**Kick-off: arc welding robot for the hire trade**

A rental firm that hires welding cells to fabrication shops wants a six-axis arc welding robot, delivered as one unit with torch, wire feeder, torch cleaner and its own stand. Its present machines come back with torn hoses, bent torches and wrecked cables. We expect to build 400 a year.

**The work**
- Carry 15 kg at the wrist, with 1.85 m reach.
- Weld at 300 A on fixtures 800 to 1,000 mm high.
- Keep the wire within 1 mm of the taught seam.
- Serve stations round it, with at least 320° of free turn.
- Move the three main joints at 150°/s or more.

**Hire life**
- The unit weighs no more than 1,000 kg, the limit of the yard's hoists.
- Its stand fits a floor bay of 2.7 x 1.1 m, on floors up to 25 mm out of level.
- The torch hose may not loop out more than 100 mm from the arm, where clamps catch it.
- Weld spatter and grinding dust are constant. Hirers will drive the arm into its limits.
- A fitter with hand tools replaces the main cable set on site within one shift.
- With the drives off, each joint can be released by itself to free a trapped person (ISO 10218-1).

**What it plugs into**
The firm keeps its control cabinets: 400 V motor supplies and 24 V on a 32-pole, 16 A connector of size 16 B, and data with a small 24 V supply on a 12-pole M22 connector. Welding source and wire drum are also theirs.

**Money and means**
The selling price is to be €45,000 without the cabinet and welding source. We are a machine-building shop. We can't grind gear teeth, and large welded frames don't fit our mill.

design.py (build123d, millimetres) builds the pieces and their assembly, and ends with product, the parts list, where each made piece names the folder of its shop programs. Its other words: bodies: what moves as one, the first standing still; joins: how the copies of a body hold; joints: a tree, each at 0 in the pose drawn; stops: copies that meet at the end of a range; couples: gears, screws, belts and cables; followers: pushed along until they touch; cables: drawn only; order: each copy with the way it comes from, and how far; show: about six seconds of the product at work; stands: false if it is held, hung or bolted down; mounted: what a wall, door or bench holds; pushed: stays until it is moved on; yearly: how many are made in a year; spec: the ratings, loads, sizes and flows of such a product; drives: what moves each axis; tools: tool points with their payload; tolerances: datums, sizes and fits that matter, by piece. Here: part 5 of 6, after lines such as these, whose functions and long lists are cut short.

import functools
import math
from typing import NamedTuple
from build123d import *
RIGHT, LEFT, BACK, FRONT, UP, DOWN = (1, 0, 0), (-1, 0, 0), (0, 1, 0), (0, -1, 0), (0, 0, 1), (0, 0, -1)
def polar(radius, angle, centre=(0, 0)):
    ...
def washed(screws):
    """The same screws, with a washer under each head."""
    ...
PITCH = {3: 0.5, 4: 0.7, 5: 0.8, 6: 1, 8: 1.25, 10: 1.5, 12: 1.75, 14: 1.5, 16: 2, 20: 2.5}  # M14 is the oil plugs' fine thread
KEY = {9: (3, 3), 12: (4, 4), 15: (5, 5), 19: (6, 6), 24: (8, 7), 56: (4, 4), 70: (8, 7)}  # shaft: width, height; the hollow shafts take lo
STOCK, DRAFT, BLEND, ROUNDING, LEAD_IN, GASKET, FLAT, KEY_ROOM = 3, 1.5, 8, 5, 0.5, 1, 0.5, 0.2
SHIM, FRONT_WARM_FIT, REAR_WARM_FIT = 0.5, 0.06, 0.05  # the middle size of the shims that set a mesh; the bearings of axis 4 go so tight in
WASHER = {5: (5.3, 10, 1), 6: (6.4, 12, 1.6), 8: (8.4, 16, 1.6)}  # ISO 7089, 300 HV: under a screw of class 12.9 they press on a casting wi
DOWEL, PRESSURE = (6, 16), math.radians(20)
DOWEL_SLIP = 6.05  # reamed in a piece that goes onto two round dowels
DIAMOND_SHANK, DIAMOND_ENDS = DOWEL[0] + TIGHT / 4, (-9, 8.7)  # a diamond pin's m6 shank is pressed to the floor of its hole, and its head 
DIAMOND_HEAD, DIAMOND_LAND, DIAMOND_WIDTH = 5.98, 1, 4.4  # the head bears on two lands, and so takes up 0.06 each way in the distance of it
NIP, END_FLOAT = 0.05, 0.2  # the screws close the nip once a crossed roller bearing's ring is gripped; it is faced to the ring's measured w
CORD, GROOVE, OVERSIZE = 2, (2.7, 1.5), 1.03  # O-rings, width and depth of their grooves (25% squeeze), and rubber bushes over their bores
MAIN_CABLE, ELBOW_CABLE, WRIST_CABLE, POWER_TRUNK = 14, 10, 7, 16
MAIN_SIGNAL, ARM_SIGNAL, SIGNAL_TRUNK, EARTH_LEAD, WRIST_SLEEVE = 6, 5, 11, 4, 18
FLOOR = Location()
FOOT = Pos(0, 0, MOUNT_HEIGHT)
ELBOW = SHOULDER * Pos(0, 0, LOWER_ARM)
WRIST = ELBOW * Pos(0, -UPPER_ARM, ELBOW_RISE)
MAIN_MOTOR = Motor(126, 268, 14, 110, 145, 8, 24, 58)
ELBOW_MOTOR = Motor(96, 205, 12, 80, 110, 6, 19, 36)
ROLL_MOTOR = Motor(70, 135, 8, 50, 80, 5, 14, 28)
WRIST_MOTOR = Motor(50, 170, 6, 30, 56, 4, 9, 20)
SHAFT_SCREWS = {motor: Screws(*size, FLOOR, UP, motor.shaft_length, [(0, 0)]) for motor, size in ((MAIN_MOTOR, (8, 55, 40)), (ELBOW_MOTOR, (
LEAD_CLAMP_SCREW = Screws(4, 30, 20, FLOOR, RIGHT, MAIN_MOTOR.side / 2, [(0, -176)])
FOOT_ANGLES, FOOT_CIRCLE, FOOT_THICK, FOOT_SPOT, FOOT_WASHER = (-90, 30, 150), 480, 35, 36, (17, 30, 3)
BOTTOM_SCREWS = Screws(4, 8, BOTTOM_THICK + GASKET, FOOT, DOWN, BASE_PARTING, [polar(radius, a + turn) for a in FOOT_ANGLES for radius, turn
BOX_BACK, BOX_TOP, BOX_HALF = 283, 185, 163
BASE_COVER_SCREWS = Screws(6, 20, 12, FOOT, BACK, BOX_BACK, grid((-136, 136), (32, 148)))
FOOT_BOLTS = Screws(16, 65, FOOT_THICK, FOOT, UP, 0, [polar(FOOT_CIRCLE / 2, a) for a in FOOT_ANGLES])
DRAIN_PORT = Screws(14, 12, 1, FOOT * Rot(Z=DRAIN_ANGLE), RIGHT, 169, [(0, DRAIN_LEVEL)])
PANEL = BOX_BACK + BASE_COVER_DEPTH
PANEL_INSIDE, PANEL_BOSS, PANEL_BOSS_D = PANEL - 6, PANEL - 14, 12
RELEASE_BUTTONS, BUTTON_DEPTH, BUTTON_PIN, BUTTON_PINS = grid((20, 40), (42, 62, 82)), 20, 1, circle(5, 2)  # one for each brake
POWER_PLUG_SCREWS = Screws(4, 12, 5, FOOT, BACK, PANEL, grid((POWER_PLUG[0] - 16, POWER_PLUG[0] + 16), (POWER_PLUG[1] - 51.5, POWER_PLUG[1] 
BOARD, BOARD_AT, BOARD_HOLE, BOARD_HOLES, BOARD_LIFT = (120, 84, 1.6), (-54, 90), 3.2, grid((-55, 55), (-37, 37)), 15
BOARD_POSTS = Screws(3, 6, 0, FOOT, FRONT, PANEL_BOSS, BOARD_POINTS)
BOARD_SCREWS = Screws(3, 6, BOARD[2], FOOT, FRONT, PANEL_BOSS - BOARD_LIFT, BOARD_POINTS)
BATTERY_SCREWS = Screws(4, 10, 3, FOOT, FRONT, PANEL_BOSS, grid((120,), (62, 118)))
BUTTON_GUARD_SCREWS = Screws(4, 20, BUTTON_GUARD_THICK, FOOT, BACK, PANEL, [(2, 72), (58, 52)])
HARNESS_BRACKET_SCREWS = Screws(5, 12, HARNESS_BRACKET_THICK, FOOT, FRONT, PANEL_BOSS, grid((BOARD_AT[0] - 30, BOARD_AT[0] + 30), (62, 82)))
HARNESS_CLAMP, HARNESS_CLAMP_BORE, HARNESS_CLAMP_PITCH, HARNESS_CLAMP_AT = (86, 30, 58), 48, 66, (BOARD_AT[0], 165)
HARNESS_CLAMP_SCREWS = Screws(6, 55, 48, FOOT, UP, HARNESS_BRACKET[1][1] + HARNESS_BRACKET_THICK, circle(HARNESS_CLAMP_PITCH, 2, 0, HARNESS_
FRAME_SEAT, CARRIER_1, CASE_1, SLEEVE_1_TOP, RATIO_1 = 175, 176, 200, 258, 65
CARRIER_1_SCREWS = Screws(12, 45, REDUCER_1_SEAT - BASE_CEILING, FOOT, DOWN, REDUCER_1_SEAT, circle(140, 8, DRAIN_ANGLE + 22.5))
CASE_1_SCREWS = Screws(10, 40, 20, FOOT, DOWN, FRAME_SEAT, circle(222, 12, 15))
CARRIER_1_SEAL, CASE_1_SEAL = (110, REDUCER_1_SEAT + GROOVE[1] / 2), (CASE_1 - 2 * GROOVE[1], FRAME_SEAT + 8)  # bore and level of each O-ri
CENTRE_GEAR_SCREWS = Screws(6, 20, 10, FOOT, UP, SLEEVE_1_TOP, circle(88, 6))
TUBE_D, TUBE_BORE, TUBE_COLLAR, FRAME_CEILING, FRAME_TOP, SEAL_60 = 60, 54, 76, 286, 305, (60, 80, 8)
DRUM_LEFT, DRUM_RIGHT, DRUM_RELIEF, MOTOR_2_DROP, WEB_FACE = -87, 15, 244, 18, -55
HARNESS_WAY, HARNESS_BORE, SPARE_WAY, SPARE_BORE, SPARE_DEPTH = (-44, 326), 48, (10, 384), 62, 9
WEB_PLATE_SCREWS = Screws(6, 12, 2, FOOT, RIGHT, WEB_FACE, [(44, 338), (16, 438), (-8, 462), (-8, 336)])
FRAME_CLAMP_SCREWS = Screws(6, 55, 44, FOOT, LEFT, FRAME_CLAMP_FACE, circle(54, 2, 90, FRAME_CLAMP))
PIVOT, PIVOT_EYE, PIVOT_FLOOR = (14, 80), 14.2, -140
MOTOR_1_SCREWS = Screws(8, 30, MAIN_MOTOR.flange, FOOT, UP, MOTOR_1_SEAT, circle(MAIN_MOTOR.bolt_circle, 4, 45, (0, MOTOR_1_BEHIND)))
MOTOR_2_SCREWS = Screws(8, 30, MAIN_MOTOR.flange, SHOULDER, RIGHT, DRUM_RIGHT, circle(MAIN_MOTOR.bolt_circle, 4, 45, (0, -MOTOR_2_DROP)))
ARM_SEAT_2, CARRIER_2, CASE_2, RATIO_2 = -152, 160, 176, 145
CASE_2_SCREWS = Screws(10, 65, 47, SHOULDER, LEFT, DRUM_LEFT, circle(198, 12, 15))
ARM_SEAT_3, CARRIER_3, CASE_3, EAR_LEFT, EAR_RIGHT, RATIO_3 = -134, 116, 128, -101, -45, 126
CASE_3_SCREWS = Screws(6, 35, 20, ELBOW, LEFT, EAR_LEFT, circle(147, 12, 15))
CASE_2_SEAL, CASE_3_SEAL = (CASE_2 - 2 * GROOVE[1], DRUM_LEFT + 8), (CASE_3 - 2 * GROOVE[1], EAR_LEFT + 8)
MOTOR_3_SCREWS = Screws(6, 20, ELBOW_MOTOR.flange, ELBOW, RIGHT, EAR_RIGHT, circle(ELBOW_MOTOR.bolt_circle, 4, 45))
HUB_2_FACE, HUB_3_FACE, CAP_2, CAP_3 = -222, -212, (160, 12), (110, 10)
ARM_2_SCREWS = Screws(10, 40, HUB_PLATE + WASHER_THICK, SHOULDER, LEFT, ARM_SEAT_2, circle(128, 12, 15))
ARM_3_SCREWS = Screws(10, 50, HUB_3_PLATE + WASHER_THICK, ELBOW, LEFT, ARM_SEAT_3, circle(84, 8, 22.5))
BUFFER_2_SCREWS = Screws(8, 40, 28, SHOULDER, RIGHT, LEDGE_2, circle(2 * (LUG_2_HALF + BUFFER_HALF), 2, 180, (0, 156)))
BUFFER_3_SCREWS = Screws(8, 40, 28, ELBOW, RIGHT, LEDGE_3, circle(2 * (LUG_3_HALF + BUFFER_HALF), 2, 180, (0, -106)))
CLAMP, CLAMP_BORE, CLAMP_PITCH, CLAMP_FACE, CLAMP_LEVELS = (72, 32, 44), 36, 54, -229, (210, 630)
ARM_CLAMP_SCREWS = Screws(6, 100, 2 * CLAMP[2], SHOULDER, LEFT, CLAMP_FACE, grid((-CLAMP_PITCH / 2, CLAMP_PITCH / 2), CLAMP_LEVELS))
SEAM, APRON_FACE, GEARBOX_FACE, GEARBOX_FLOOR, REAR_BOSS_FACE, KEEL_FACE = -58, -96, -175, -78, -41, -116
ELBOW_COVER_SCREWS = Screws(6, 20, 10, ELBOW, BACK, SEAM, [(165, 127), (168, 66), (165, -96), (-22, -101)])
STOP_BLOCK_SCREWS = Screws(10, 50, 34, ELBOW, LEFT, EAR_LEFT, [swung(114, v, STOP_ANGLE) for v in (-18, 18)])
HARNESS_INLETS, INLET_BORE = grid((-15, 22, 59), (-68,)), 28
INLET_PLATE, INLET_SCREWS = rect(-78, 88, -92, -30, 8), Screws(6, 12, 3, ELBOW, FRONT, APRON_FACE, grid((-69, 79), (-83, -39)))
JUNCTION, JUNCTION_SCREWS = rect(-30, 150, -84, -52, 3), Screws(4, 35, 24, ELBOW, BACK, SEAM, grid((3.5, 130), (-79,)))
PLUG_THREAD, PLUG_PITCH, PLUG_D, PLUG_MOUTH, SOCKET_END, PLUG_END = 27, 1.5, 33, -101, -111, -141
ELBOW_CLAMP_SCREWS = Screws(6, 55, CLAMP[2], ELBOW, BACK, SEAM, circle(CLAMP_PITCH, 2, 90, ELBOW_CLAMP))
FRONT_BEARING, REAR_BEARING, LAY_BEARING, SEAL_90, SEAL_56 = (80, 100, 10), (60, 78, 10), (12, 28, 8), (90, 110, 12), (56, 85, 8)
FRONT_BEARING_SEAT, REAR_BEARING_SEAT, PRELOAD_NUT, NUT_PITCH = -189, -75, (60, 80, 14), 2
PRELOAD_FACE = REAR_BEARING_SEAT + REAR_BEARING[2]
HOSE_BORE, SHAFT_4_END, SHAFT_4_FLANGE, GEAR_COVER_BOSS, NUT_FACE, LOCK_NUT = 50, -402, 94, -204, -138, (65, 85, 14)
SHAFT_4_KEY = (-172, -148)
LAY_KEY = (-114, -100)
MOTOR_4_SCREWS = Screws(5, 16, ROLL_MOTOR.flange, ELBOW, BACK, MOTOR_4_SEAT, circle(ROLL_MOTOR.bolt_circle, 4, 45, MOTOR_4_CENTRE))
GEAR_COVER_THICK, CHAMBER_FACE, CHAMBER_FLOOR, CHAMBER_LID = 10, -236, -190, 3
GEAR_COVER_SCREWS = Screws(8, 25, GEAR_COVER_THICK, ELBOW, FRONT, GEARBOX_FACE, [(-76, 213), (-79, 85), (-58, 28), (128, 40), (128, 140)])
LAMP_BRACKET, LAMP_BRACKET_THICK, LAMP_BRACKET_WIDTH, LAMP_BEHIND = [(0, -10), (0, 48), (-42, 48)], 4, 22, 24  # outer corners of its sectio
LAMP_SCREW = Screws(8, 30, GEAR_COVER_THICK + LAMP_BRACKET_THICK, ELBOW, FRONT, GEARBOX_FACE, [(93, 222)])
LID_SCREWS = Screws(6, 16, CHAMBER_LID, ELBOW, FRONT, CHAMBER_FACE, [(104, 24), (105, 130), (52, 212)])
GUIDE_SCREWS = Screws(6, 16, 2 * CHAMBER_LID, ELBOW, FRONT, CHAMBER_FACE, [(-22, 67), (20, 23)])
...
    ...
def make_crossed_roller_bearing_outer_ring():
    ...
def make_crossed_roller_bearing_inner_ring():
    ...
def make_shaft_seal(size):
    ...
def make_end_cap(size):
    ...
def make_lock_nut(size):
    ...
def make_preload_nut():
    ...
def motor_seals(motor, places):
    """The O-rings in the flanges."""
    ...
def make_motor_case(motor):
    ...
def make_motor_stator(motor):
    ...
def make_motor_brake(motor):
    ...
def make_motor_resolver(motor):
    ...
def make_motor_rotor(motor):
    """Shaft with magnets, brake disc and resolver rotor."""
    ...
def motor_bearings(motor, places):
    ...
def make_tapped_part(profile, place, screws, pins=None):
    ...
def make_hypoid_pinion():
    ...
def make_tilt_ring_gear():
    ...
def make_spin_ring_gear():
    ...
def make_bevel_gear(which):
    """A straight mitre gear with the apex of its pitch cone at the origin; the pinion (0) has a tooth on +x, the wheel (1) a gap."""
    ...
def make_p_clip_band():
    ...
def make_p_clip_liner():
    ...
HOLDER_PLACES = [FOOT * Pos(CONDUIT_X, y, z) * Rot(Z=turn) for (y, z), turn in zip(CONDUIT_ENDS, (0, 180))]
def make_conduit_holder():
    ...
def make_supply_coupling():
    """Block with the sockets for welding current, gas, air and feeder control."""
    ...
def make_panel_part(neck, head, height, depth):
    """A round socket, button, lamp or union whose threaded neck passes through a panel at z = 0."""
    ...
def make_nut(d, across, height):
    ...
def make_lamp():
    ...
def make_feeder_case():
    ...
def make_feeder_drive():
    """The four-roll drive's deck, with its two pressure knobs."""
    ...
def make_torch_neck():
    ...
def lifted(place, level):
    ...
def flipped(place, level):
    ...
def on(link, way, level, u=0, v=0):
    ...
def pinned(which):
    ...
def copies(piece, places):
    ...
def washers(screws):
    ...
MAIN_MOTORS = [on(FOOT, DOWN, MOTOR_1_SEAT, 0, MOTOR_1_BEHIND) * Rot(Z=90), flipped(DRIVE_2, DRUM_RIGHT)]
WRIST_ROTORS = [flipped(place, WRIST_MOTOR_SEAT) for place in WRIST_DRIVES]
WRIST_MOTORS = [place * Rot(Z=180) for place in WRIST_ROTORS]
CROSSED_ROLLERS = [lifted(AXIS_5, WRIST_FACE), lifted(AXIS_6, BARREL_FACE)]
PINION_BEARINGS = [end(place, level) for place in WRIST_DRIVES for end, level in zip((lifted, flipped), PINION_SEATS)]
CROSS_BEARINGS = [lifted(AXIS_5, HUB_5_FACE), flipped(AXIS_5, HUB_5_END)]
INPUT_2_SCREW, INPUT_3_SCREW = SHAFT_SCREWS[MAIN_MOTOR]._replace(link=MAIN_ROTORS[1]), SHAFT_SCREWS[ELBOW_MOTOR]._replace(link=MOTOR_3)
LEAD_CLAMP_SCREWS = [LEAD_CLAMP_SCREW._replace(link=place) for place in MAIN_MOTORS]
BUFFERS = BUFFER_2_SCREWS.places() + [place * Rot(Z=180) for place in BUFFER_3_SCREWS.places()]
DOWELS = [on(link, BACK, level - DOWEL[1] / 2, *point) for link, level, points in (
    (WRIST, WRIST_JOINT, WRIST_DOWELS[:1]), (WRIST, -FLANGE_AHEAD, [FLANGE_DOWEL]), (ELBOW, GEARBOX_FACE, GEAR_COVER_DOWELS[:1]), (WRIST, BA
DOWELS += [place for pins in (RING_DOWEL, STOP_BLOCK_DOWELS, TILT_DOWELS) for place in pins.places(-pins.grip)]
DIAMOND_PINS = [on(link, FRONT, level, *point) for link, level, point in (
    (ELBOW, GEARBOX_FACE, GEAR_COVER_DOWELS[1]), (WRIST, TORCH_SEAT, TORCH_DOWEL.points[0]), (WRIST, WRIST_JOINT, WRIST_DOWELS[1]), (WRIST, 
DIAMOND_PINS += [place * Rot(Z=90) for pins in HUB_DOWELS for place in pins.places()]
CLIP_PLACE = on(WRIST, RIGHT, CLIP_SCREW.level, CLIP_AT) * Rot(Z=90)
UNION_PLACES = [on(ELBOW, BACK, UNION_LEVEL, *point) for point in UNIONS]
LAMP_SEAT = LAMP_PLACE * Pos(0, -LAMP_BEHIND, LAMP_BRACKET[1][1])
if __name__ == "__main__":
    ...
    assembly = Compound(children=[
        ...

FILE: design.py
        AXIS_4 * make_roll_wheel(),  # Roll wheel-1

        lifted(AXIS_4, NUT_FACE) * make_lock_nut(LOCK_NUT),  # Lock nut-1
        lifted(AXIS_4, FRONT_BEARING_SEAT) * make_outer_ring(FRONT_BEARING),  # Front bearing outer-1
        lifted(AXIS_4, FRONT_BEARING_SEAT) * make_inner_ring(FRONT_BEARING),  # Front bearing inner-1
        lifted(AXIS_4, REAR_BEARING_SEAT) * make_outer_ring(REAR_BEARING),  # Rear bearing outer-1
        lifted(AXIS_4, REAR_BEARING_SEAT) * make_inner_ring(REAR_BEARING),  # Rear bearing inner-1
        lifted(AXIS_4, PRELOAD_FACE) * make_preload_nut(),  # Preload nut-1
        flipped(AXIS_4, REAR_BOSS_FACE) * make_shaft_seal(SEAL_56),  # Shaft seal 56-1
        lifted(AXIS_4, GEAR_COVER_BOSS) * make_shaft_seal(SEAL_90),  # Shaft seal 90-1
        ELBOW * make_gear_cover(),  # Gear cover-1
        *fitted(GEAR_COVER_SCREWS),  # Gear cover screw
        on(ELBOW, FRONT, CHAMBER_FACE) * make_chamber_lid(),  # Chamber lid-1
        AXIS_4 * make_lid_bush(),  # Lid bush-1
        *fitted(LID_SCREWS),  # Lid screw
        on(ELBOW, FRONT, LID_FACE) * make_harness_guide(),  # Harness guide-1
        *fitted(GUIDE_SCREWS, make=make_button_screw),  # Guide screw
        LAMP_PLACE * make_lamp_bracket(),  # Lamp bracket-1
        *fitted(LAMP_SCREW),  # Lamp bracket screw
        LAMP_SEAT * make_lamp(),  # Lamp-1
        *copies(make_nut(12, 15, 4), [flipped(LAMP_SEAT, -LAMP_BRACKET_THICK), *(flipped(place, -BRACKET_THICK) for place in UNION_PLACES)]),  # Thin nut

        WRIST * make_forearm(),  # Forearm-1
        *washers(RING_SCREWS),  # Forearm washer
        *fitted(washed(RING_SCREWS)),  # Forearm screw
        WRIST * make_forearm_cover(),  # Forearm cover-1
        on(WRIST, FRONT, WRIST_JOINT + GASKET) * make_forearm_gasket(),  # Forearm gasket-1
        *fitted(FOREARM_COVER_SCREWS),  # Forearm cover screw
        *copies(make_ring(0, *DOWEL), DOWELS),  # Dowel
        *copies(make_diamond_pin(), DIAMOND_PINS),  # Diamond pin
        CLIP_PLACE * make_p_clip_band(),  # Clip band-1
        CLIP_PLACE * make_p_clip_liner(),  # Clip liner-1
        *fitted(CLIP_SCREW),  # Clip screw
        WRIST * make_wrist_housing(),  # Wrist housing-1
        *washers(WRIST_SCREWS),  # Wrist washer
        *fitted(washed(WRIST_SCREWS)),  # Wrist screw
        *copies(make_motor_case(WRIST_MOTOR), WRIST_MOTORS),  # Wrist motor case
        *copies(make_motor_stator(WRIST_MOTOR), WRIST_MOTORS),  # Wrist motor stator
        *copies(make_motor_brake(WRIST_MOTOR), WRIST_MOTORS),  # Wrist motor brake
        *copies(make_motor_resolver(WRIST_MOTOR), WRIST_MOTORS),  # Wrist motor resolver
        *motor_bearings(WRIST_MOTOR, WRIST_MOTORS),  # Wrist motor bearing
        *copies(make_motor_rotor(WRIST_MOTOR), WRIST_ROTORS),  # Wrist motor rotor
        *motor_seals(WRIST_MOTOR, WRIST_MOTORS),  # Wrist motor seal
        *fitted(WRIST_MOTOR_SCREWS),  # Wrist motor screw
        WRIST_DRIVES[0] * make_hypoid_pinion(),  # Tilt hypoid pinion-1
        WRIST_DRIVES[1] * make_hypoid_pinion(),  # Spin hypoid pinion-1
        *copies(make_pinion_cap(), WRIST_DRIVES),  # Pinion cap
        *fitted(PINION_CAP_SCREWS),  # Pinion cap screw
        *copies(make_outer_ring(PINION_BEARING), PINION_BEARINGS),  # Pinion bearing outer
        *copies(make_inner_ring(PINION_BEARING), PINION_BEARINGS),  # Pinion bearing inner
        *copies(make_ring(*PINION_SHIM), [flipped(place, 0) for place in PINION_BEARINGS]),  # Pinion shim
        on(WRIST, LEFT, TILT_BUFFER_SCREWS.level) * make_tilt_buffer(),  # Tilt buffer-1
        *copies(make_buffer_sleeve(TILT_BUFFER_SCREWS), TILT_BUFFER_SCREWS.places()),  # Tilt buffer sleeve
        *fitted(TILT_BUFFER_SCREWS),  # Tilt buffer screw
        *copies(make_crossed_roller_bearing_outer_ring(), CROSSED_ROLLERS),  # Crossed roller outer
        *copies(make_crossed_roller_bearing_inner_ring(), CROSSED_ROLLERS),  # Crossed roller inner
        *copies(make_seal_ring(), SEAL_RINGS),  # Seal ring
        *copies(make_shaft_seal(SEAL_70), [flipped(place, SEAL_RING[-1][1] + SEAL_70[2]) for place in SEAL_RINGS]),  # Shaft seal 70
        *fitted(RING_5_SCREWS),  # Tilt ring screw
        *fitted(RING_6_SCREWS),  # Barrel ring screw
        AXIS_5 * make_tilt_hub(),  # Tilt hub-1
        lifted(AXIS_5, HUB_5_END) * make_tilt_shim(),  # Tilt shim-1
        AXIS_5 * make_tilt_ring_gear(),  # Tilt ring gear-1
        *fitted(HYPOID_SCREWS),  # Ring gear screw
        AXIS_5 * make_cross_shaft(),  # Cross shaft-1
        *copies(make_outer_ring(CROSS_BEARING), CROSS_BEARINGS),  # Cross bearing outer
        *copies(make_inner_ring(CROSS_BEARING), CROSS_BEARINGS),  # Cross bearing inner
        AXIS_5 * make_spin_ring_gear(),  # Spin ring gear-1
        lifted(AXIS_5, RING_6_SEAT - SHIM) * make_ring(*SPIN_SHIM, 0.1),  # Spin shim-1
        AXIS_5 * make_key(CROSS_BEARING[0], RING_6_KEY),  # Spin key-1
        lifted(AXIS_5, RING_6_END) * make_lock_nut(RING_6_NUT),  # Spin nut-1
        AXIS_5 * make_wrist_cover(),  # Wrist cover-1
        *fitted(WRIST_COVER_SCREWS),  # Wrist cover screw
        WRIST * make_tilt_bracket(),  # Tilt bracket-1
        *washers(TILT_SCREWS),  # Tilt bracket washer
        *fitted(washed(TILT_SCREWS)),  # Tilt bracket screw
        BEVEL_PLACES[0] * make_bevel_gear(0),  # Bevel pinion-1
        BEVEL_PLACES[1] * make_bevel_gear(1),  # Bevel wheel-1
        pinned(0),  # Bevel pinion pin-1
        pinned(1),  # Bevel wheel pin-1
        lifted(AXIS_5, TILT_INNER) * make_end_cap(BEVEL_CAP),  # Bevel cap-1
        SIDE_AXIS * make_side_shaft(),  # Side shaft-1
        flipped(SIDE_AXIS, SIDE_SEATS[0] - END_FLOAT) * make_outer_ring(BEVEL_BEARING),  # Bevel bearing outer-1
        flipped(SIDE_AXIS, SIDE_SEATS[0] - END_FLOAT) * make_inner_ring(BEVEL_BEARING),  # Bevel bearing inner-1
        lifted(SIDE_AXIS, SIDE_SEATS[1]) * make_outer_ring(SIDE_BEARING),  # Side bearing outer-1
        lifted(SIDE_AXIS, SIDE_SEATS[1]) * make_inner_ring(SIDE_BEARING),  # Side bearing inner-1
        flipped(SIDE_AXIS, SIDE_SEATS[1]) * make_ring(*SIDE_SHIM, 0.1),  # Side shim-1
        flipped(AXIS_6, BARREL_JOINT + SEAL_55[2]) * make_shaft_seal(SEAL_55),  # Shaft seal 55-1
        WRIST * make_barrel(),  # Barrel-1
        *washers(BARREL_SCREWS),  # Barrel washer
        *fitted(washed(BARREL_SCREWS)),  # Barrel screw
        AXIS_6 * make_tool_flange(),  # Tool flange-1
        AXIS_6 * make_key(56, FLANGE_KEY),  # Flange key-1
        AXIS_6 * make_flange_wheel(),  # Flange wheel-1
        lifted(AXIS_6, FLANGE_WHEEL.end) * make_circlip(),  # Flange circlip-1
        AXIS_6 * make_hose_bush(),  # Hose bush-1

        AXIS_6 * make_torch_adapter(),  # Torch adapter-1
        *fitted(ADAPTER_SCREWS),  # Adapter screw
        AXIS_6 * make_tapped_part(TORCH_MOUNT, AXIS_6, TORCH_SCREWS, TORCH_DOWEL),  # Torch mount-1
        AXIS_6 * lathe_piece(TORCH_SWIVEL),  # Torch swivel-1
        WRIST * make_torch_neck(),  # Torch neck-1
        *fitted(TORCH_SCREWS),  # Torch screw
        lifted(ELBOW, KEEL_FACE - KEEL_SCREWS.grip) * make_feeder_tongue(),  # Feeder tongue-1
        *copies(make_feeder_cheek(), [on(ELBOW, RIGHT, x) for x in CHEEK_LEVELS]),  # Feeder cheek
        *fitted(CHEEK_SCREWS, make=make_button_screw),  # Cheek screw
        lifted(ELBOW, FEEDER_FLOOR - BRACKET_THICK) * make_feeder_shelf(),  # Feeder shelf-1
        on(ELBOW, FRONT, UNION_LEVEL) * make_union_plate(),  # Union plate-1
        *copies(make_panel_part(12, 20, 46, 24), UNION_PLACES),  # Union
        *fitted(KEEL_SCREWS),  # Feeder bracket screw
        ELBOW * make_feeder_case(),  # Feeder case-1
        ELBOW * make_feeder_drive(),  # Feeder drive-1
        *fitted(FEEDER_DRIVE_SCREWS),  # Feeder drive screw
        *fitted(FEEDER_SCREWS),  # Feeder screw
        on(FOOT, RIGHT, DRUM_RIGHT) * make_conduit_arm(),  # Conduit arm-1
        *fitted(CONDUIT_ARM_SCREWS),  # Conduit arm screw
        lifted(FOOT, BOX_TOP) * make_conduit_foot(),  # Conduit foot-1
        *fitted(CONDUIT_FOOT_SCREWS),  # Conduit foot screw
        on(FOOT, RIGHT, CONDUIT_X + HOLDER_REACH) * make_conduit_post(),  # Conduit post-1
        *copies(make_conduit_holder(), HOLDER_PLACES),  # Conduit holder
        *fitted(HOLDER_SCREWS[0]),  # Upper holder screw
        *fitted(HOLDER_SCREWS[1], COUPLING_SCREWS),  # Post screw
        FOOT * make_supply_coupling(),  # Supply coupling-1
    ])


# ---------------------------------------------------------------- Product

IRON, CAST_ALLOY, BAR_ALLOY, RUBBER = "ductile iron", "aluminium A356", "aluminium 6061-T6", "rubber NBR"
STEEL, STRONG_STEEL, GEAR_STEEL = "mild steel S235", "structural steel S355", "alloy steel 42CrMo4"
WHITE, GREY, BLACK, RED, BRIGHT = "#e9e9e6 paint", "#55575a paint", "#242424 paint", "#d8141c paint", "bright steel"
MADE = {
    (IRON, WHITE): "Base, Frame",
    (CAST_ALLOY, WHITE): "Base cover, Lower arm, Elbow housing, Elbow cover, Gear cover, Forearm, Forearm cover, Wrist housing, Tilt bracket, Barrel",
    (BAR_ALLOY, WHITE): "Seal ring, Wrist cover, Stop block, Button guard",
    (GEAR_STEEL, BRIGHT): "Centre gear, Turn pinion, Hollow shaft, Roll wheel, Layshaft, Lay wheel, Roll pinion, Tilt hub, Cross shaft, Side shaft, Tool flange, Flange wheel",
    ("steel C45", "zinc steel"): "Cable tube, Stop pin",
    (STEEL, "zinc steel"): "Shared washer, Elbow washer",
    ("steel DC01", BRIGHT): "Tilt shim",
    (BAR_ALLOY, "aluminium"): "Pinion cap",
    (STEEL, WHITE): "Bottom plate, Web plate, Inlet plate, Chamber lid, Harness guide",
    (STRONG_STEEL, WHITE): "Lamp bracket, Harness bracket",
    (STRONG_STEEL, BLACK): "Feeder tongue, Feeder cheek",
    (STEEL, BLACK): "Skid beam, Cross beam, Beam cap, Skid rail, Skid deck, Skid foot, Skid gusset, Pedestal foot, Pedestal face, Pedestal side, Pedestal gusset, Pedestal top, Service flange, Service arm, "
                    "Hook post, Cable hook, Feeder shelf, Union plate, Conduit foot, Conduit post",
    (STEEL, GREY): "Conduit arm",
    (STEEL, RED): "Spatter tray, Gauge plate",
    (RUBBER, "#d9d9d6 rubber"): "Window cap, Buffer, Tilt buffer",  # the buffers are of 90 Shore A
    ("foam", "black rubber"): "Bottom gasket, Base gasket, Elbow gasket, Forearm gasket",  # closed-cell EPDM
    (BAR_ALLOY, "black anodised aluminium"): "Torch adapter",
    ("acetal (POM)", "black plastic"): "Hose bush, Lid bush",
    ("FR4", "green plastic"): "Measurement board, Release board",
}
# Screws of reducers, gears and links are of class 12.9. All screws but the earth's and the board's are set in threadlocker, and the faces of gear cover, chamber lid, forearm cover, wrist cover,
# seal rings, tilt hub and barrel in flange sealant; neither film is drawn
SCREWS = {
    "Service arm screw": [SERVICE_BOLTS], "Tray screw": [TRAY_SCREWS], "Gauge screw": [GAUGE_SCREWS], "Cleaner screw": [CLEANER_SCREWS], "Foot bolt": [FOOT_BOLTS],
    "Base cover screw": [BASE_COVER_SCREWS], "Power socket screw": [POWER_PLUG_SCREWS], "Board screw": [BOARD_SCREWS], "Battery screw": [BATTERY_SCREWS], "Earth screw": EARTH_SCREWS, "Clip screw": [CLIP_SCREW],
    "Turn carrier screw": [CARRIER_1_SCREWS], "Turn case screw": [CASE_1_SCREWS], "Centre gear screw": [CENTRE_GEAR_SCREWS], "Web plate screw": [WEB_PLATE_SCREWS],
    "Turn motor screw": [MOTOR_1_SCREWS], "Shoulder motor screw": [MOTOR_2_SCREWS], "Shoulder case screw": [CASE_2_SCREWS], "Shoulder hub screw": [ARM_2_SCREWS],
    "Elbow hub screw": [ARM_3_SCREWS], "Buffer screw": [BUFFER_2_SCREWS, BUFFER_3_SCREWS], "Arm clamp screw": [ARM_CLAMP_SCREWS], "Elbow clamp screw": [ELBOW_CLAMP_SCREWS],
    "Frame clamp screw": [FRAME_CLAMP_SCREWS], "Jaw screw": [JAW_SCREWS], "Cutter screw": [CUTTER_SCREWS], "Regulator screw": [REGULATOR_SCREWS], "Air motor screw": [AIR_MOTOR_SCREWS], "Feeder drive screw": [FEEDER_DRIVE_SCREWS],
    "Elbow case screw": [CASE_3_SCREWS], "Elbow motor screw": [MOTOR_3_SCREWS], "Stop block screw": [STOP_BLOCK_SCREWS], "Junction screw": [JUNCTION_SCREWS], "Inlet screw": [INLET_SCREWS],
    "Elbow cover screw": [ELBOW_COVER_SCREWS], "Roll motor screw": [MOTOR_4_SCREWS], "Gear cover screw": [GEAR_COVER_SCREWS], "Lid screw": [LID_SCREWS], "Guide screw": [GUIDE_SCREWS],
    "Lamp bracket screw": [LAMP_SCREW], "Forearm screw": [RING_SCREWS], "Forearm cover screw": [FOREARM_COVER_SCREWS], "Wrist screw": [WRIST_SCREWS], "Wrist motor screw": [WRIST_MOTOR_SCREWS],
    "Tilt ring screw": [RING_5_SCREWS], "Barrel ring screw": [RING_6_SCREWS], "Ring gear screw": [HYPOID_SCREWS], "Wrist cover screw": [WRIST_COVER_SCREWS], "Tilt bracket screw": [TILT_SCREWS],
    "Barrel screw": [BARREL_SCREWS], "Adapter screw": [ADAPTER_SCREWS], "Torch screw": [TORCH_SCREWS], "Feeder bracket screw": [KEEL_SCREWS], "Feeder screw": [FEEDER_SCREWS],
    "Conduit arm screw": [CONDUIT_ARM_SCREWS], "Conduit foot screw": [CONDUIT_FOOT_SCREWS], "Upper holder screw": [HOLDER_SCREWS[0]], "Post screw": [HOLDER_SCREWS[1], COUPLING_SCREWS],
    "Harness clamp screw": [HARNESS_CLAMP_SCREWS], "Lead clamp screw": LEAD_CLAMP_SCREWS, "Shoulder input screw": [INPUT_2_SCREW], "Elbow input screw": [INPUT_3_SCREW],
    "Pinion cap screw": [PINION_CAP_SCREWS], "Tilt buffer screw": [TILT_BUFFER_SCREWS], "Harness bracket screw": [HARNESS_BRACKET_SCREWS], "Button guard screw": [BUTTON_GUARD_SCREWS], "Cheek screw": [CHEEK_SCREWS], "Port screw": PORT_SCREWS,
    "Release battery screw": [RELEASE_BATTERY_SCREWS],
}
WASHERS = {"Forearm washer": RING_SCREWS, "Wrist washer": WRIST_SCREWS, "Tilt bracket washer": TILT_SCREWS, "Barrel washer": BARREL_SCREWS}
COUNTS = {"Skid beam": 2, "Cross beam": len(CROSS_BEAMS), "Skid rail": 2, "Skid foot": len(SKID_FOOT_PLACES), "Skid gusset": 2 * len(SKID_FOOT_PLACES), "Levelling bolt": len(SKID_FOOT_PLACES),
          "Levelling nut": len(SKID_FOOT_PLACES), "Pedestal face": 2, "Pedestal side": 2, "Pedestal gusset": 4, "Pedestal bolt": len(PEDESTAL_BOLTS.points), "Bottom screw": len(BOTTOM_SCREWS.points), "Board post": 4, "Window cap": 2,
          "Brake release button": len(RELEASE_BUTTONS), "Button nut": len(RELEASE_BUTTONS), "Main motor seal": 2, "Wrist motor seal": 2, "Pinion shim": 4, "Pinion cap": 2, "Guide sleeve": 2, "Foot washer": len(FOOT_ANGLES), "Lead clamp": 2,
          "Bottom gasket spacer": len(BOTTOM_SCREWS.points), "Cover gasket spacer": len(BASE_COVER_SCREWS.points + ELBOW_COVER_SCREWS.points), "Buffer sleeve": len(BUFFERS),
          "Buffer": len(BUFFERS), "Harness plug": len(HARNESS_INLETS), "Feeder cheek": 2, "Union": 2, "Lay bearing outer": 2, "Lay bearing inner": 2, "Pinion bearing outer": 4, "Cross bearing outer": 2,
          "Cross bearing inner": 2, "Tilt buffer sleeve": 2, **{name: sum(len(s.points) for s in sets) for name, sets in SCREWS.items()}, **{name: len(screws.points) for name, screws in WASHERS.items()}}


def every(names):
    """The copies in a list of names; a name without a number stands for all its copies."""
    return [copy for name in names.split(", ") for copy in ([name] if "-" in name or "@" in name else [f"{name}-{k + 1}" for k in range(COUNTS.get(name, 1))])]


def stator_side(motor, k=1):
    return ", ".join([*(f"{motor} {part}-{k}" for part in ("case", "stator", "brake", "resolver")), f"{motor} bearing-{2 * k - 1}", f"{motor} bearing-{2 * k}"])


def numbered(name, *numbers):
    return ", ".join(f"{name}-{k}" for k in numbers)


def earth(*numbers):
    return ", ".join(numbered(name, *numbers) for name in ("Toothed lock washer", "Earth terminal", "Earth screw"))


def whole_motor(motor, k=1):
    return f"{stator_side(motor, k)}, {motor} rotor-{k}"


def rings(bearing, k=1):
    return f"{bearing} outer-{k}, {bearing} inner-{k}"


def thread(place, d, start, end, male=False, pitch=None):
    return {"male": male, "d": d, "pitch": pitch or PITCH[d], "from": lifted(place, start).position, "to": lifted(place, end).position}


def threads(piece, *sets):
    return [thread(place, s.d, 0, -thread_depth(s)) for s in sets for place in s.places(seen_from=piece)]


def bought(name, material, finish, grams, threads=()):
    return {"bought": name, "material": material, "finish": finish, "grams": grams, **({"threads": threads} if threads else {})}


def servomotor(motor, name, grams):
    parts = {"case": ("aluminium", WHITE, 0.24), "stator": ("laminated steel and copper", "copper", 0.38), "rotor": ("steel with magnets", BRIGHT, 0.22),
             "brake": ("steel", "zinc steel", 0.12), "resolver": ("laminated steel and copper", "copper", 0.02), "bearing": ("bearing steel", BRIGHT, 0.01)}
    return {f"{motor} {part}": bought(f"AC servomotor {name}, with 24 V spring brake, resolver, thermistor and shaft seal, IP67", material, finish, round(grams * share)) for part, (material, finish, share) in parts.items()}


def bearing_pair(bearing, name, grams):
    return {f"{bearing} {ring}": bought(name, "bearing steel", BRIGHT, round(grams * share)) for ring, share in (("outer", 0.65), ("inner", 0.35))}


def put(names, way=UP, travel=120, **more):
    return {"put": every(names), "from": way, "travel": travel, **more}


def screw_in(*names):
    return [put(name, SCREWS[name][0].way, SCREWS[name][0].length + 15) for name in names]


def bolt_on(piece):
    screws = WASHERS[f"{piece} washer"]
    return [put(f"{piece} {part}", screws.way, screws.length + 15) for part in ("washer", "screw")]


def earthed(*numbers):
    return [put(name, EARTH_PLACES[k - 1].z_axis.direction, 20) for k in numbers for name in every(earth(k))]


def from_side(names, place, travel=20):
    """A key or set screw that comes from the +x side of its shaft."""
    return put(names, place.x_axis.direction, travel)


def group(name, first, *steps):
    return {"group": name, "steps": [{"put": every(first)}, *steps]}


def joined(how, *pairs):
    return [[a, b, how] for many, others in pairs for a in every(many) for b in every(others)]

def hinge(name, parent, child, place, limits=None):
    return {"name": name, "type": "hinge", "on": parent, "moves": child, "at": place.position, "axis": place.z_axis.direction, **({"range": limits} if limits else {})}


def geared(follower, driver, ratio, between, unit=False):
    return {"follows": follower, "drive": driver, "ratio": ratio, "between": every(between), **({"unit": True} if unit else {})}


REDUCER_1 = f"hollow cycloidal reducer, {RATIO_1} to 1, 980 N m, with seal and main bearings for a tilting moment of 2450 N m, 4900 in an emergency stop"
REDUCER_2 = f"cycloidal reducer with offset spur input, {RATIO_2} to 1, 1225 N m, with main bearings and seal"
REDUCER_3 = f"cycloidal reducer, {RATIO_3} to 1, 412 N m, with main bearings and seal"
HYPOID_5, HYPOID_6 = (f"matched hypoid reducer set, {ratio} to 1, offset {HYPOID_OFFSET}" for ratio in (RATIO_5, RATIO_6))
LEAD_CLIP = f"P-clip {P_CLIP_D} mm, band 12 wide, rubber-lined steel, M5"
TORCH, WIRE_FEEDER, TORCH_CLEANER = "robot MIG torch 350 A, 45 degree neck, with insulated collision mount and endless rotary joint", "four-roll wire feeder 40 V, with gas valve", "torch cleaning station with reamer and wire cutter"

PIECES = {
    **{name: {"folder": name.lower().replace(" ", "_"), "material": material, "finish": finish} for (material, finish), names in MADE.items() for name in names.split(", ")},
    **{name: {"bought": f"ISO4762 M{sets[0].d}x{sets[0].length}", "finish": "zinc steel"} for name, sets in SCREWS.items()},
    **{f"Set screw M{d}": {"bought": f"ISO4026 M{d}x{length}"} for d, length in ((5, 6), (6, 8))},
    **{f"{name} seal": {"bought": f"ORING {bore:g}x{CORD}", "material": RUBBER} for name, bore in (
        ("Main motor", MAIN_MOTOR.seal), ("Elbow motor", ELBOW_MOTOR.seal), ("Roll motor", ROLL_MOTOR.seal), ("Wrist motor", WRIST_MOTOR.seal),
        ("Turn carrier", CARRIER_1_SEAL[0]), ("Turn case", CASE_1_SEAL[0]), ("Shoulder case", CASE_2_SEAL[0]), ("Elbow case", CASE_3_SEAL[0]))},
    **{f"Bevel {gear} pin": {**bought(f"slotted spring pin ISO 8752 {SPRING_PIN_D} x {BEVEL_HUB}, heavy duty, 6.32 kN", "spring steel", "blackened steel", 0.5), "flexible": True} for gear in ("pinion", "wheel")},
    **{name: {"bought": f"ISO7380 M{screws.d}x{screws.length}", "finish": "zinc steel"} for name, screws in (("Bottom screw", BOTTOM_SCREWS), ("Guide screw", GUIDE_SCREWS), ("Cheek screw", CHEEK_SCREWS), ("Port screw", PORT_SCREWS[0]))},
    **{name: bought("hardened washer {} x {} x {}, 300 HV".format(*WASHER[screws.d]), "hardened steel", "zinc steel", grams) for (name, screws), grams in zip(WASHERS.items(), (1.8, 1, 0.4, 1))},
    "Pedestal bolt": {"bought": f"ISO4017 M16x{PEDESTAL_BOLTS.length}", "finish": "zinc steel"},
    "Levelling bolt": {"bought": f"ISO4017 M20x{LEVELLING_BOLT.length}", "finish": "zinc steel"},
    "Levelling nut": {"bought": "ISO4032 M20", "finish": "zinc steel"},
    "Foot washer": {"bought": "ISO7089 M16", "finish": "zinc steel"},
    "Dowel": {"bought": "ISO2338 6x16"},
    "Diamond pin": bought(f"diamond locating pin, shank {DOWEL[0]} m6 x {-DIAMOND_ENDS[0]}, head {DIAMOND_HEAD} x {DIAMOND_ENDS[1]}", "hardened steel", BRIGHT, 3),
    **servomotor("Main motor", "400 V 3.5 kW, 11 N m", 14500),
    **servomotor("Elbow motor", "400 V 1.3 kW, 4.2 N m", 6200),
    **servomotor("Roll motor", "400 V 0.5 kW, 1.6 N m", 2300),
    **servomotor("Wrist motor", "400 V 0.4 kW, 0.95 N m", 1600),
    **bearing_pair("Front bearing", "angular contact ball bearing 71816 AC, 80 x 100 x 10, 25 degrees, 13.8 kN", 150),
    **bearing_pair("Rear bearing", "angular contact ball bearing 71812 AC, 60 x 78 x 10, 25 degrees, 12.7 kN", 105),
    **{f"Crossed roller {ring}": bought("crossed roller bearing 60 x 90 x 13, split outer ring, 24.3 kN", "bearing steel", BRIGHT, grams) for ring, grams in (("outer", 173), ("inner", 127))},
    **bearing_pair("Lay bearing", "BEARING 6001", 22),
    **bearing_pair("Pinion bearing", "angular contact ball bearing 7203 B, 17 x 40 x 12, 11 kN", 64),
    **bearing_pair("Cross bearing", "BEARING 6901", 11),
    **bearing_pair("Bevel bearing", "BEARING 6901", 11),
    **bearing_pair("Side bearing", "BEARING 6800", 5),
    **{f"Shaft seal {d}": bought(f"rotary shaft seal {d} x {bore} x {width}, type A, nbr", "rubber", "black rubber", round(0.06 * bore * width)) for d, bore, width in (SEAL_55, SEAL_56, SEAL_60, SEAL_70, SEAL_90)},
    **{name: bought(f"rubber-coated sealing cap {d} x {width}", "rubber", WHITE, round(d * d / 110)) for name, (d, width) in (("Shoulder cap", CAP_2), ("Elbow cap", CAP_3), ("Bevel cap", BEVEL_CAP))},
    **{name: bought(f"parallel key DIN 6885 A {KEY[d][0]} x {KEY[d][1]} x {span[1] - span[0]}", "steel C45", BRIGHT, grams)
       for name, d, span, grams in (("Layshaft key", 15, LAY_KEY, 3), ("Roll key", 70, SHAFT_4_KEY, 10), ("Flange key", 56, FLANGE_KEY, 2), ("Spin key", 12, RING_6_KEY, 1.4))},
    "Turn reducer carrier": bought(REDUCER_1, "alloy steel", "grey steel", 11000, threads(FOOT, CARRIER_1_SCREWS)),
    "Turn reducer case": bought(REDUCER_1, "alloy steel", WHITE, 7000),
    "Turn reducer input": bought(REDUCER_1, "alloy steel", BRIGHT, 1600, threads(FOOT, CENTRE_GEAR_SCREWS)),
    "Shoulder reducer case": bought(REDUCER_2, "alloy steel", WHITE, 7500),
    "Shoulder reducer carrier": bought(REDUCER_2, "alloy steel", "grey steel", 9000, threads(AXIS_2, ARM_2_SCREWS)),
    "Shoulder reducer input": bought(REDUCER_2, "alloy steel", BRIGHT, 650),
    "Elbow reducer case": bought(REDUCER_3, "alloy steel", WHITE, 2400),
    "Elbow reducer carrier": bought(REDUCER_3, "alloy steel", "grey steel", 3700, threads(AXIS_3, ARM_3_SCREWS)),
    "Elbow reducer input": bought(REDUCER_3, "alloy steel", BRIGHT, 220),
    "Tilt ring gear": bought(HYPOID_5, "case-hardened steel", BRIGHT, 190),
    "Tilt hypoid pinion": bought(HYPOID_5, "case-hardened steel", BRIGHT, 230),
    "Spin ring gear": bought(HYPOID_6, "case-hardened steel", BRIGHT, 310),
    "Spin hypoid pinion": bought(HYPOID_6, "case-hardened steel", BRIGHT, 230),
    **{f"Bevel {gear}": bought(f"ground mitre gear, module {BEVEL_MODULE}, {BEVEL_TEETH} teeth, bore {BEVEL_BORE}, low backlash, pin hole under a {place}", "case-hardened steel", BRIGHT, 28)
       for gear, place in (("pinion", "tooth"), ("wheel", "gap"))},
    "Flange circlip": {**bought("shaft circlip DIN 471 55 x 2, groove 52 x 2.15", "spring steel", "blackened steel", 11), "flexible": True},
    "Pinion shim": bought("bearing shim rings 32 x 40, a pack of 1 mm", "spring steel", BRIGHT, 3.5),
    "Spin shim": bought("shim rings DIN 988 12 x 18, a pack of 0.5 mm", "spring steel", BRIGHT, 0.5),
    "Side shim": bought("bearing shim rings 15 x 19, a pack of 0.5 mm", "spring steel", BRIGHT, 0.4),
    "Spin nut": bought("self-locking slotted nut M10 x 0.75", "steel", BRIGHT, 8, [thread(FLOOR, RING_6_NUT[0], 0, RING_6_NUT[2], pitch=RING_6_PITCH)]),
    "Stop pivot": bought(f"hardened pull dowel ISO 8735 {PIVOT[0]} m6 x {PIVOT[1]}", "hardened steel", BRIGHT, 92),
    "Guide sleeve": bought("hardened guide sleeve 17 x 22 x 20", "hardened steel", BRIGHT, 23),
    "Tilt buffer sleeve": bought(f"flanged compression limiter 9 x 12 x {TILT_BUFFER_SCREWS.grip}", "steel", "zinc steel", 6),
    "Lead clamp": bought(f"two-part twin cable clamp, for {MAIN_CABLE} and {MAIN_SIGNAL} mm", "PA6", "#d9d9d6 plastic", 16),
    "Drain coupling": bought("self-closing oil drain coupling with cap, taper thread M14 x 1.5", "brass", "nickel", 45, [thread(FLOOR, DRAIN_PORT.d, 0, -DRAIN_PORT.length, True)]),
    "Bottom gasket spacer": bought("shim ring DIN 988 4 x 8 x 1", "spring steel", BRIGHT, 0.3),
    "Cover gasket spacer": bought("shim ring DIN 988 6 x 12 x 1", "spring steel", BRIGHT, 0.7),
    "Buffer sleeve": bought("flanged compression limiter 9 x 12 x 28", "steel", "zinc steel", 13),
    "Clip band": bought(LEAD_CLIP, "zinc steel", "zinc steel", 7.4),
    "Clip liner": {**bought(LEAD_CLIP, "rubber", "black rubber", 2), "flexible": True},
    "Oil plug": bought("oil plug M14 x 1.5 with captive NBR seal", "steel", "blackened steel", 17, [thread(FLOOR, 14, 0, -12, True)]),
    "Lock nut": bought("self-locking slotted nut KMK 13, M65 x 2", "steel", BRIGHT, 240, [thread(FLOOR, LOCK_NUT[0], 0, LOCK_NUT[2], pitch=NUT_PITCH)]),
    "Preload nut": bought("self-locking precision slotted nut M60 x 2, 80 x 14, with nose", "steel", BRIGHT, 210, [thread(FLOOR, PRELOAD_NUT[0], 0, PRELOAD_NUT[2], pitch=NUT_PITCH)]),
    "Cable clamp": bought(f"two-part block clamp with rubber insert, bore {CLAMP_BORE}", "PP", "#20302a plastic", 55),
    "Harness clamp": bought(f"two-part block clamp with rubber insert, bore {HARNESS_CLAMP_BORE}", "PP", "#20302a plastic", 90),
    "Conduit holder": bought("conduit holder with swivel sleeve, size 56", "PA6", "black plastic", 260, threads(HOLDER_PLACES[0], HOLDER_SCREWS[0])),
    "Supply coupling": bought("welding supply coupling for 400 A, gas, air and feeder control", "PA6 and brass", "black plastic", 1300, threads(FOOT, COUPLING_SCREWS)),
    "Grommet": bought(f"slit flanged cable bush {CHAMBER_INLET_BORE} x {WRIST_SLEEVE}", "rubber", "black rubber", 6),
    "Tube grommet": bought(f"flanged cable gland {TUBE_D + 4}, slit, with seven ways", "rubber", "black rubber", 48),
    "Frame grommet": bought(f"slit flanged cable bush {HARNESS_BORE} x {HARNESS_BORE - 6}", "rubber", "black rubber", 10),
    "Cable grip": bought(f"slit three-way cable gland insert {HARNESS_BORE} x 16, as strain relief", "rubber", "#d9d9d6 rubber", 30),
    "Junction block": bought("potted harness junction block, 5 glands, 3 round sockets M27 x 1.5 of 26 poles, each keyed differently", "PA6", "black plastic", 330,
                             [thread(place, PLUG_THREAD, PLUG_MOUTH, SOCKET_END, True, PLUG_PITCH) for place in axes(BACK, HARNESS_INLETS)]),
    "Harness plug": bought("keyed round cable plug M27 x 1.5, 26 poles, 500 V 7.5 A, screened, IP67, with cable gland", "aluminium", "nickel", 60, [thread(FLOOR, PLUG_THREAD, PLUG_MOUTH, SOCKET_END, pitch=PLUG_PITCH)]),
    "Blanking plug": bought("flanged blanking plug 60", "rubber", "#d9d9d6 rubber", 45),
    "Power socket": bought("keyed heavy-duty panel connector, size 16 B, 32 poles and earth, 500 V 16 A, with gasket", "aluminium", "grey paint", 250),
    "Signal socket": bought("keyed round panel connector M22, 12 poles, 60 V, with sealing ring", "nickel-plated brass", "nickel", 60, [thread(FLOOR, 22, 0, -18, True, 1)]),
    "Brake release button": bought("panel push button 12 mm, momentary, flush, 2 A, IP67, rear mounted, with sealing ring and board pins", "nickel-plated brass", "nickel", 8, [thread(FLOOR, 12, 4, PANEL_INSIDE - PANEL, True, 0.75)]),
    "Button nut": bought("panel nut M12 x 0.75", "brass", "nickel", 1, [thread(FLOOR, 12, 0, 3, pitch=0.75)]),
    "Panel nut": bought("panel nut M22 x 1", "brass", "nickel", 4, [thread(FLOOR, 22, 0, 2.5, pitch=1)]),
    "Thin nut": bought("panel nut M12 x 1", "brass", "nickel", 3, [thread(FLOOR, 12, 0, 4, pitch=1)]),
    "Lamp": bought("motors-on LED signal lamp 24 V 1 W", "PC", "#6f6f6f plastic", 40, [thread(FLOOR, 12, 0, -12, True, 1)]),
    "Union": bought("self-closing bulkhead quick coupling for air, M12 x 1", "brass", "brass", 70, [thread(FLOOR, 12, 0, -24, True, 1)]),
    "Board post": bought(f"hexagon standoff M3 x {BOARD_LIFT}, male and female", "brass", "nickel", 3, [thread(FLOOR, 3, 0, -BOARD_POSTS.length, True), thread(FLOOR, 3, BOARD_LIFT, BOARD_LIFT - 7)]),
    "Battery": bought("primary lithium backup pack 3.6 V 7.2 Ah, with fuse and plug", "ABS", "blue plastic", 65),
    "Release battery": bought("sealed lead battery 24 V 3.4 Ah in a steel case, with fuse, charging socket, and lead with plug of size 16 B", "steel and plastic", RED, 5000),
    "Release sign": bought("self-adhesive printed sign 100 x 80 x 1: sling the arm from a hoist before releasing axis 2 or 3; without power, plug in the battery", "aluminium", "#f2c21a paint", 22),
    "Earth terminal": bought("ring terminal M5, 2.5 mm2", "copper", "tin", 0.6),
    "Toothed lock washer": bought("serrated lock washer DIN 6798 A 5.3", "spring steel", "zinc steel", 0.3),
    "Torch mount": bought(TORCH, "aluminium", "aluminium", 1100, threads(AXIS_6, TORCH_SCREWS)),
    "Torch swivel": bought(TORCH, "brass", "brass", 200),
    "Torch neck": bought(TORCH, "copper", "#c9b29b paint", 450),
    "Feeder case": bought(WIRE_FEEDER, "steel and plastic", RED, 4200, threads(ELBOW, FEEDER_SCREWS, FEEDER_DRIVE_SCREWS)),
    "Feeder drive": bought(WIRE_FEEDER, "aluminium and plastic", "#3a3a3c plastic", 1800),
    "Cleaner case": bought(TORCH_CLEANER, "steel", RED, 10000, threads(CLEANER, JAW_SCREWS, CUTTER_SCREWS, REGULATOR_SCREWS, AIR_MOTOR_SCREWS)),
    "Cleaner clamp": bought(TORCH_CLEANER, "steel", "grey steel", 2000),
    "Cleaner cutter": bought(TORCH_CLEANER, "steel", "grey steel", 1500),
    "Cleaner regulator": bought(TORCH_CLEANER, "aluminium", "aluminium", 400),
    "Cleaner air motor": bought(TORCH_CLEANER, "steel", "blackened steel", 1100),
}
PIECES["Main motor case"]["threads"] = threads(FLOOR, LEAD_CLAMP_SCREW)
PIECES["Main motor rotor"]["threads"] = threads(FLOOR, SHAFT_SCREWS[MAIN_MOTOR])
PIECES["Elbow motor rotor"]["threads"] = threads(FLOOR, SHAFT_SCREWS[ELBOW_MOTOR])
PIECES["Skid foot"]["threads"] = [thread(LEVELLING_BOLT.places()[0], LEVELLING_BOLT.d, 0, -SKID_FOOT_THICK)]

# Both dowels of axis 5 take torque in a crash, so both are round. In each piece their holes are reamed in one set-up, zeroed on the register, and gauged
TOLERANCES = {name: {"features": [{"at": place.position, "d": d, "size": "H7", "position": 0.02} for place in TILT_DOWELS.places(side * DOWEL[1] / 4, piece)]}
              for name, piece, side, d in (("Tilt hub", AXIS_5, -1, DOWEL[0]), ("Tilt bracket", WRIST, 1, DOWEL_SLIP))}

BODIES = {
    "base": "Base",
    "frame": f"Frame, Turn reducer case, Turn case screw, Shaft seal 60, Stop pivot, Tube grommet, Cable grip, Lead clamp, Lead clamp screw, Web plate, Web plate screw, Blanking plug, {stator_side('Main motor')}, {stator_side('Main motor', 2)}, Turn motor screw, "
             "Shoulder motor screw, Shoulder reducer case, Shoulder case screw, Conduit arm, Conduit arm screw, Conduit holder-1, Upper holder screw, Cable clamp-6, Frame clamp screw, "
             f"{numbered('Oil plug', 1, 2, 3, 4, 9, 10)}, Turn case seal, Shoulder case seal, Main motor seal, Frame grommet, {earth(4, 5)}",
    "stop pin": "Stop pin",
    "centre gear": "Turn reducer input, Centre gear, Centre gear screw",
    "rotor 1": "Main motor rotor-1, Turn pinion, Set screw M6",
    "rotor 2": "Main motor rotor-2, Shoulder reducer input, Shoulder input screw",
    "lower arm": "Lower arm, Shoulder reducer carrier, Shared washer, Shoulder hub screw, Shoulder cap, Elbow reducer carrier, Elbow hub screw, Elbow cap, Window cap, Buffer, Buffer screw, "
                 f"Elbow washer, Diamond pin-5, Diamond pin-6, Buffer sleeve, {numbered('Cable clamp', 1, 2, 3, 4)}, Arm clamp screw, {earth(6)}",
    "elbow": f"Elbow housing, Elbow reducer case, Elbow case screw, {stator_side('Elbow motor')}, Elbow motor screw, {stator_side('Roll motor')}, Roll motor screw, Stop block, Stop block screw, Junction block, "
             "Inlet plate, Inlet screw, Junction screw, Harness plug, Grommet, Elbow gasket, Elbow cover, Elbow cover screw, Lay bearing outer, Front bearing outer, Rear bearing outer, Shaft seal 56, Shaft seal 90, Gear cover, Gear cover screw, "
             "Chamber lid, Lid bush, Lid screw, Harness guide, Guide screw, Lamp bracket, Lamp bracket screw, Lamp, Thin nut-1, Thin nut-2, Thin nut-3, Cable clamp-5, Elbow clamp screw, Feeder tongue, Feeder cheek, "
             "Cheek screw, Feeder shelf, Union plate, Union, Feeder bracket screw, Feeder case, Feeder drive, Feeder drive screw, Feeder screw, "
             f"{numbered('Oil plug', 5, 6, 7, 8)}, Elbow case seal, Elbow motor seal, Roll motor seal, Dowel-3, Diamond pin-1, Dowel-6, Dowel-7, {numbered('Cover gasket spacer', 5, 6, 7, 8)}, {earth(7)}",
    "rotor 3": "Elbow motor rotor, Elbow reducer input, Elbow input screw",
    "rotor 4": "Roll motor rotor, Roll pinion, Set screw M5-1",
    "layshaft": "Layshaft, Layshaft key, Lay wheel, Lay bearing inner",
    "forearm": "Forearm, Hollow shaft, Roll key, Roll wheel, Lock nut, Preload nut, Front bearing inner, Rear bearing inner, Forearm screw, Forearm cover, Forearm cover screw, Dowel-1, Diamond pin-3, Wrist housing, Wrist screw, "
               f"{stator_side('Wrist motor')}, {stator_side('Wrist motor', 2)}, Wrist motor screw, Pinion bearing outer, Crossed roller outer-1, Seal ring-1, Shaft seal 70-1, Tilt ring screw, Wrist cover, Wrist cover screw, "
               f"Wrist motor seal, Pinion shim, Pinion cap, Pinion cap screw, Tilt buffer, Tilt buffer sleeve, Tilt buffer screw, Dowel-5, Clip band, Clip liner, Clip screw, Forearm washer, Wrist washer, Forearm gasket, {earth(8)}",
    "rotor 5": "Wrist motor rotor-1, Tilt hypoid pinion, Pinion bearing inner-1, Pinion bearing inner-2",
    "rotor 6": "Wrist motor rotor-2, Spin hypoid pinion, Pinion bearing inner-3, Pinion bearing inner-4",
    "tilt": "Tilt bracket, Tilt hub, Crossed roller inner-1, Tilt ring gear, Ring gear screw, Cross bearing outer, Tilt bracket screw, Bevel cap, Tilt shim, Bevel bearing outer, Side bearing outer, Side shim, Shaft seal 55, Barrel, Barrel screw, "
            "Crossed roller outer-2, Seal ring-2, Shaft seal 70-2, Barrel ring screw, Tilt bracket washer, Barrel washer, Dowel-4, Diamond pin-4, Dowel-8, Dowel-9",
    "cross shaft": "Cross shaft, Cross bearing inner, Spin ring gear, Spin shim, Spin key, Spin nut, Bevel pinion, Bevel pinion pin",
    "side shaft": "Side shaft, Bevel bearing inner, Side bearing inner, Bevel wheel, Bevel wheel pin",
    "flange": "Tool flange, Crossed roller inner-2, Flange key, Flange wheel, Flange circlip, Hose bush, Dowel-2, Diamond pin-2, Torch adapter, Adapter screw, Torch mount, Torch neck, Torch screw",
    "torch swivel": "Torch swivel",
}

JOINS = [
    *joined("weld", ("Cross beam", "Skid beam, Skid deck"), *((f"Skid rail-{k}, Beam cap-{k}, Beam cap-{k + 2}", f"Skid beam-{k}") for k in (1, 2)),  # MAG fillet welds
            *((f"Skid gusset-{k + 1}", f"Skid foot-{k // 2 + 1}, Skid beam-{k // (2 * len(SKID_FEET)) + 1}") for k in range(COUNTS["Skid gusset"])),
            ("Pedestal face, Pedestal side", "Pedestal foot, Pedestal top"), ("Pedestal face", "Pedestal side"), *((f"Pedestal gusset-{k + 1}", f"Pedestal foot, Pedestal face-{k // 2 + 1}") for k in range(4)),
            ("Service flange, Hook post, Beam cap-5", "Service arm"), ("Cable hook", "Hook post"), ("Feeder tongue, Feeder shelf, Union plate", "Feeder cheek"), ("Conduit post", "Conduit foot")),
    *joined("press", ("Cable tube", "Base"), ("Shaft seal 60, Tube grommet, Cable grip, Frame grommet, Stop pivot", "Frame"),
            ("Roll pinion", "Roll motor rotor"),
            ("Dowel-5", "Hollow shaft"), ("Diamond pin-2", "Torch adapter"), ("Diamond pin-5", "Shoulder reducer carrier"), ("Diamond pin-6", "Elbow reducer carrier"),
            *zip(every("Buffer sleeve"), every("Buffer")), ("Shoulder cap, Elbow cap", "Lower arm"), ("Shaft seal 56, Rear bearing outer, Dowel-3, Diamond pin-1, Dowel-6, Dowel-7", "Elbow housing"),
            ("Shaft seal 90, Front bearing outer, Grommet", "Gear cover"), ("Lay bearing inner, Lay wheel", "Layshaft"), ("Front bearing inner, Rear bearing inner, Roll wheel", "Hollow shaft"),
            ("Dowel-1, Diamond pin-3", "Forearm"), (numbered("Pinion bearing inner", 1, 2), "Tilt hypoid pinion"), (numbered("Pinion bearing inner", 3, 4), "Spin hypoid pinion"),
            ("Bevel pinion pin", "Bevel pinion, Cross shaft"), ("Bevel wheel pin", "Bevel wheel, Side shaft"),
            ("Shaft seal 70-1", "Seal ring-1"), ("Shaft seal 70-2", "Seal ring-2"), ("Dowel-8, Dowel-9", "Tilt hub"), ("Cross bearing inner", "Cross shaft"), ("Bevel bearing inner", "Side shaft"),
            ("Bevel cap, Shaft seal 55, Dowel-4, Diamond pin-4", "Tilt bracket"), ("Side bearing outer", "Barrel"), ("Flange wheel, Crossed roller inner-2, Dowel-2", "Tool flange")),
    *joined("snap", ("Window cap", "Lower arm"), ("Blanking plug", "Web plate"), ("Flange circlip", "Tool flange"), ("Lid bush", "Chamber lid")),
    *joined("glue", ("Forearm gasket", "Forearm cover"), ("Release sign", "Base cover")),  # self-adhesive foam and sign
    *joined("solder", ("Brake release button", "Release board")),
]

ORDER = [
    {"put": every("Skid beam")}, put("Cross beam", UP, 200), put("Beam cap-1, Beam cap-2", LEFT), put("Beam cap-3, Beam cap-4", RIGHT),
    *({"put": every("Skid gusset")[half * 2 * len(SKID_FEET):][:2 * len(SKID_FEET)], "from": way, "travel": 120} for half, way in enumerate((FRONT, BACK))),
    *({"put": every("Skid foot")[half * len(SKID_FEET):][:len(SKID_FEET)], "from": way, "travel": 200} for half, way in enumerate((FRONT, BACK))),
    put("Skid rail"), put("Skid deck"), put("Levelling nut"), put("Levelling bolt"),
    group("pedestal", "Pedestal foot", put("Pedestal side"), put("Pedestal face-1", FRONT, 200), put("Pedestal face-2", BACK, 200), put("Pedestal gusset", UP, 800), put("Pedestal top")),
    put("@pedestal"), put("Pedestal bolt"), put("Guide sleeve"), put(numbered("Port screw", 1, 2, 3, 4), FRONT), put(numbered("Port screw", 5, 6, 7, 8), RIGHT),

    group("turn reducer", "Turn reducer case, Turn reducer carrier, Turn reducer input", put("Centre gear"), *screw_in("Centre gear screw"), put("Turn case seal"), put("Turn carrier seal", DOWN)),
    group("foot", "Frame", put("Shaft seal 60-1", DOWN, 150), put("@turn reducer", DOWN, 150), *screw_in("Turn case screw"), put("Stop pin", DOWN), put("Stop pivot", FRONT), put("Base", DOWN), *screw_in("Turn carrier screw"),
          put("Cable tube", DOWN, 320), put("Tube grommet", UP, 40), put("Drain coupling", DRAIN_PORT.places()[0].z_axis.direction, 40),
          put("Bottom gasket", DOWN), put("Bottom gasket spacer", DOWN), put("Bottom plate", DOWN), put("Bottom screw", DOWN)),
    put("@foot"), *({"put": [bolt], "path": [(0, 0, 75), (*polar(200, angle), 0)]} for bolt, angle in zip(every("Foot washer, Foot bolt"), 2 * FOOT_ANGLES)),
    put("Oil plug-1, Oil plug-3, Oil plug-9, Oil plug-10", RIGHT), *earthed(4, 5), put("Oil plug-2, Oil plug-4, Cable clamp-6", LEFT), *screw_in("Frame clamp screw"), put("Web plate", RIGHT, 200), *screw_in("Web plate screw"), put("Blanking plug", RIGHT, 200),
    group("motor 1", whole_motor("Main motor"), put("Main motor seal-1", DOWN), put("Turn pinion", DOWN), from_side("Set screw M6", DRIVE_1),
          from_side("Lead clamp-1", MAIN_MOTORS[0]), from_side("Lead clamp screw-1", MAIN_MOTORS[0], 40)),
    put("@motor 1"), *screw_in("Turn motor screw"),
    group("shoulder reducer", "Shoulder reducer case, Shoulder reducer carrier", put("Shoulder case seal", RIGHT), put("Diamond pin-5", LEFT)),
    group("motor 2", whole_motor("Main motor", 2), put("Main motor seal-2, Shoulder reducer input", LEFT), put("Shoulder input screw", LEFT),
          from_side("Lead clamp-2", MAIN_MOTORS[1]), from_side("Lead clamp screw-2", MAIN_MOTORS[1], 40)),
    group("conduit arm", "Conduit arm", put("Conduit holder-1", RIGHT), *screw_in("Upper holder screw")),
    put("@shoulder reducer", LEFT, 160), *screw_in("Shoulder case screw"), put("@conduit arm", RIGHT, 300), *screw_in("Conduit arm screw"), put("@motor 2", RIGHT, 160), *screw_in("Shoulder motor screw"),
    group("lower arm", "Lower arm", put("Buffer, Window cap", RIGHT), put("Buffer sleeve", RIGHT), *screw_in("Buffer screw"), *earthed(6)),
    put("@lower arm", LEFT), put("Shared washer", LEFT), *screw_in("Shoulder hub screw"), put("Shoulder cap", LEFT),

    group("elbow reducer", "Elbow reducer case, Elbow reducer carrier", put("Elbow case seal", RIGHT), put("Diamond pin-6", LEFT)),
    group("motor 3", whole_motor("Elbow motor"), put("Elbow motor seal, Elbow reducer input", LEFT), put("Elbow input screw", LEFT)),
    group("motor 4", whole_motor("Roll motor"), put("Roll motor seal, Roll pinion", FRONT), from_side("Set screw M5-1", DRIVE_4)),
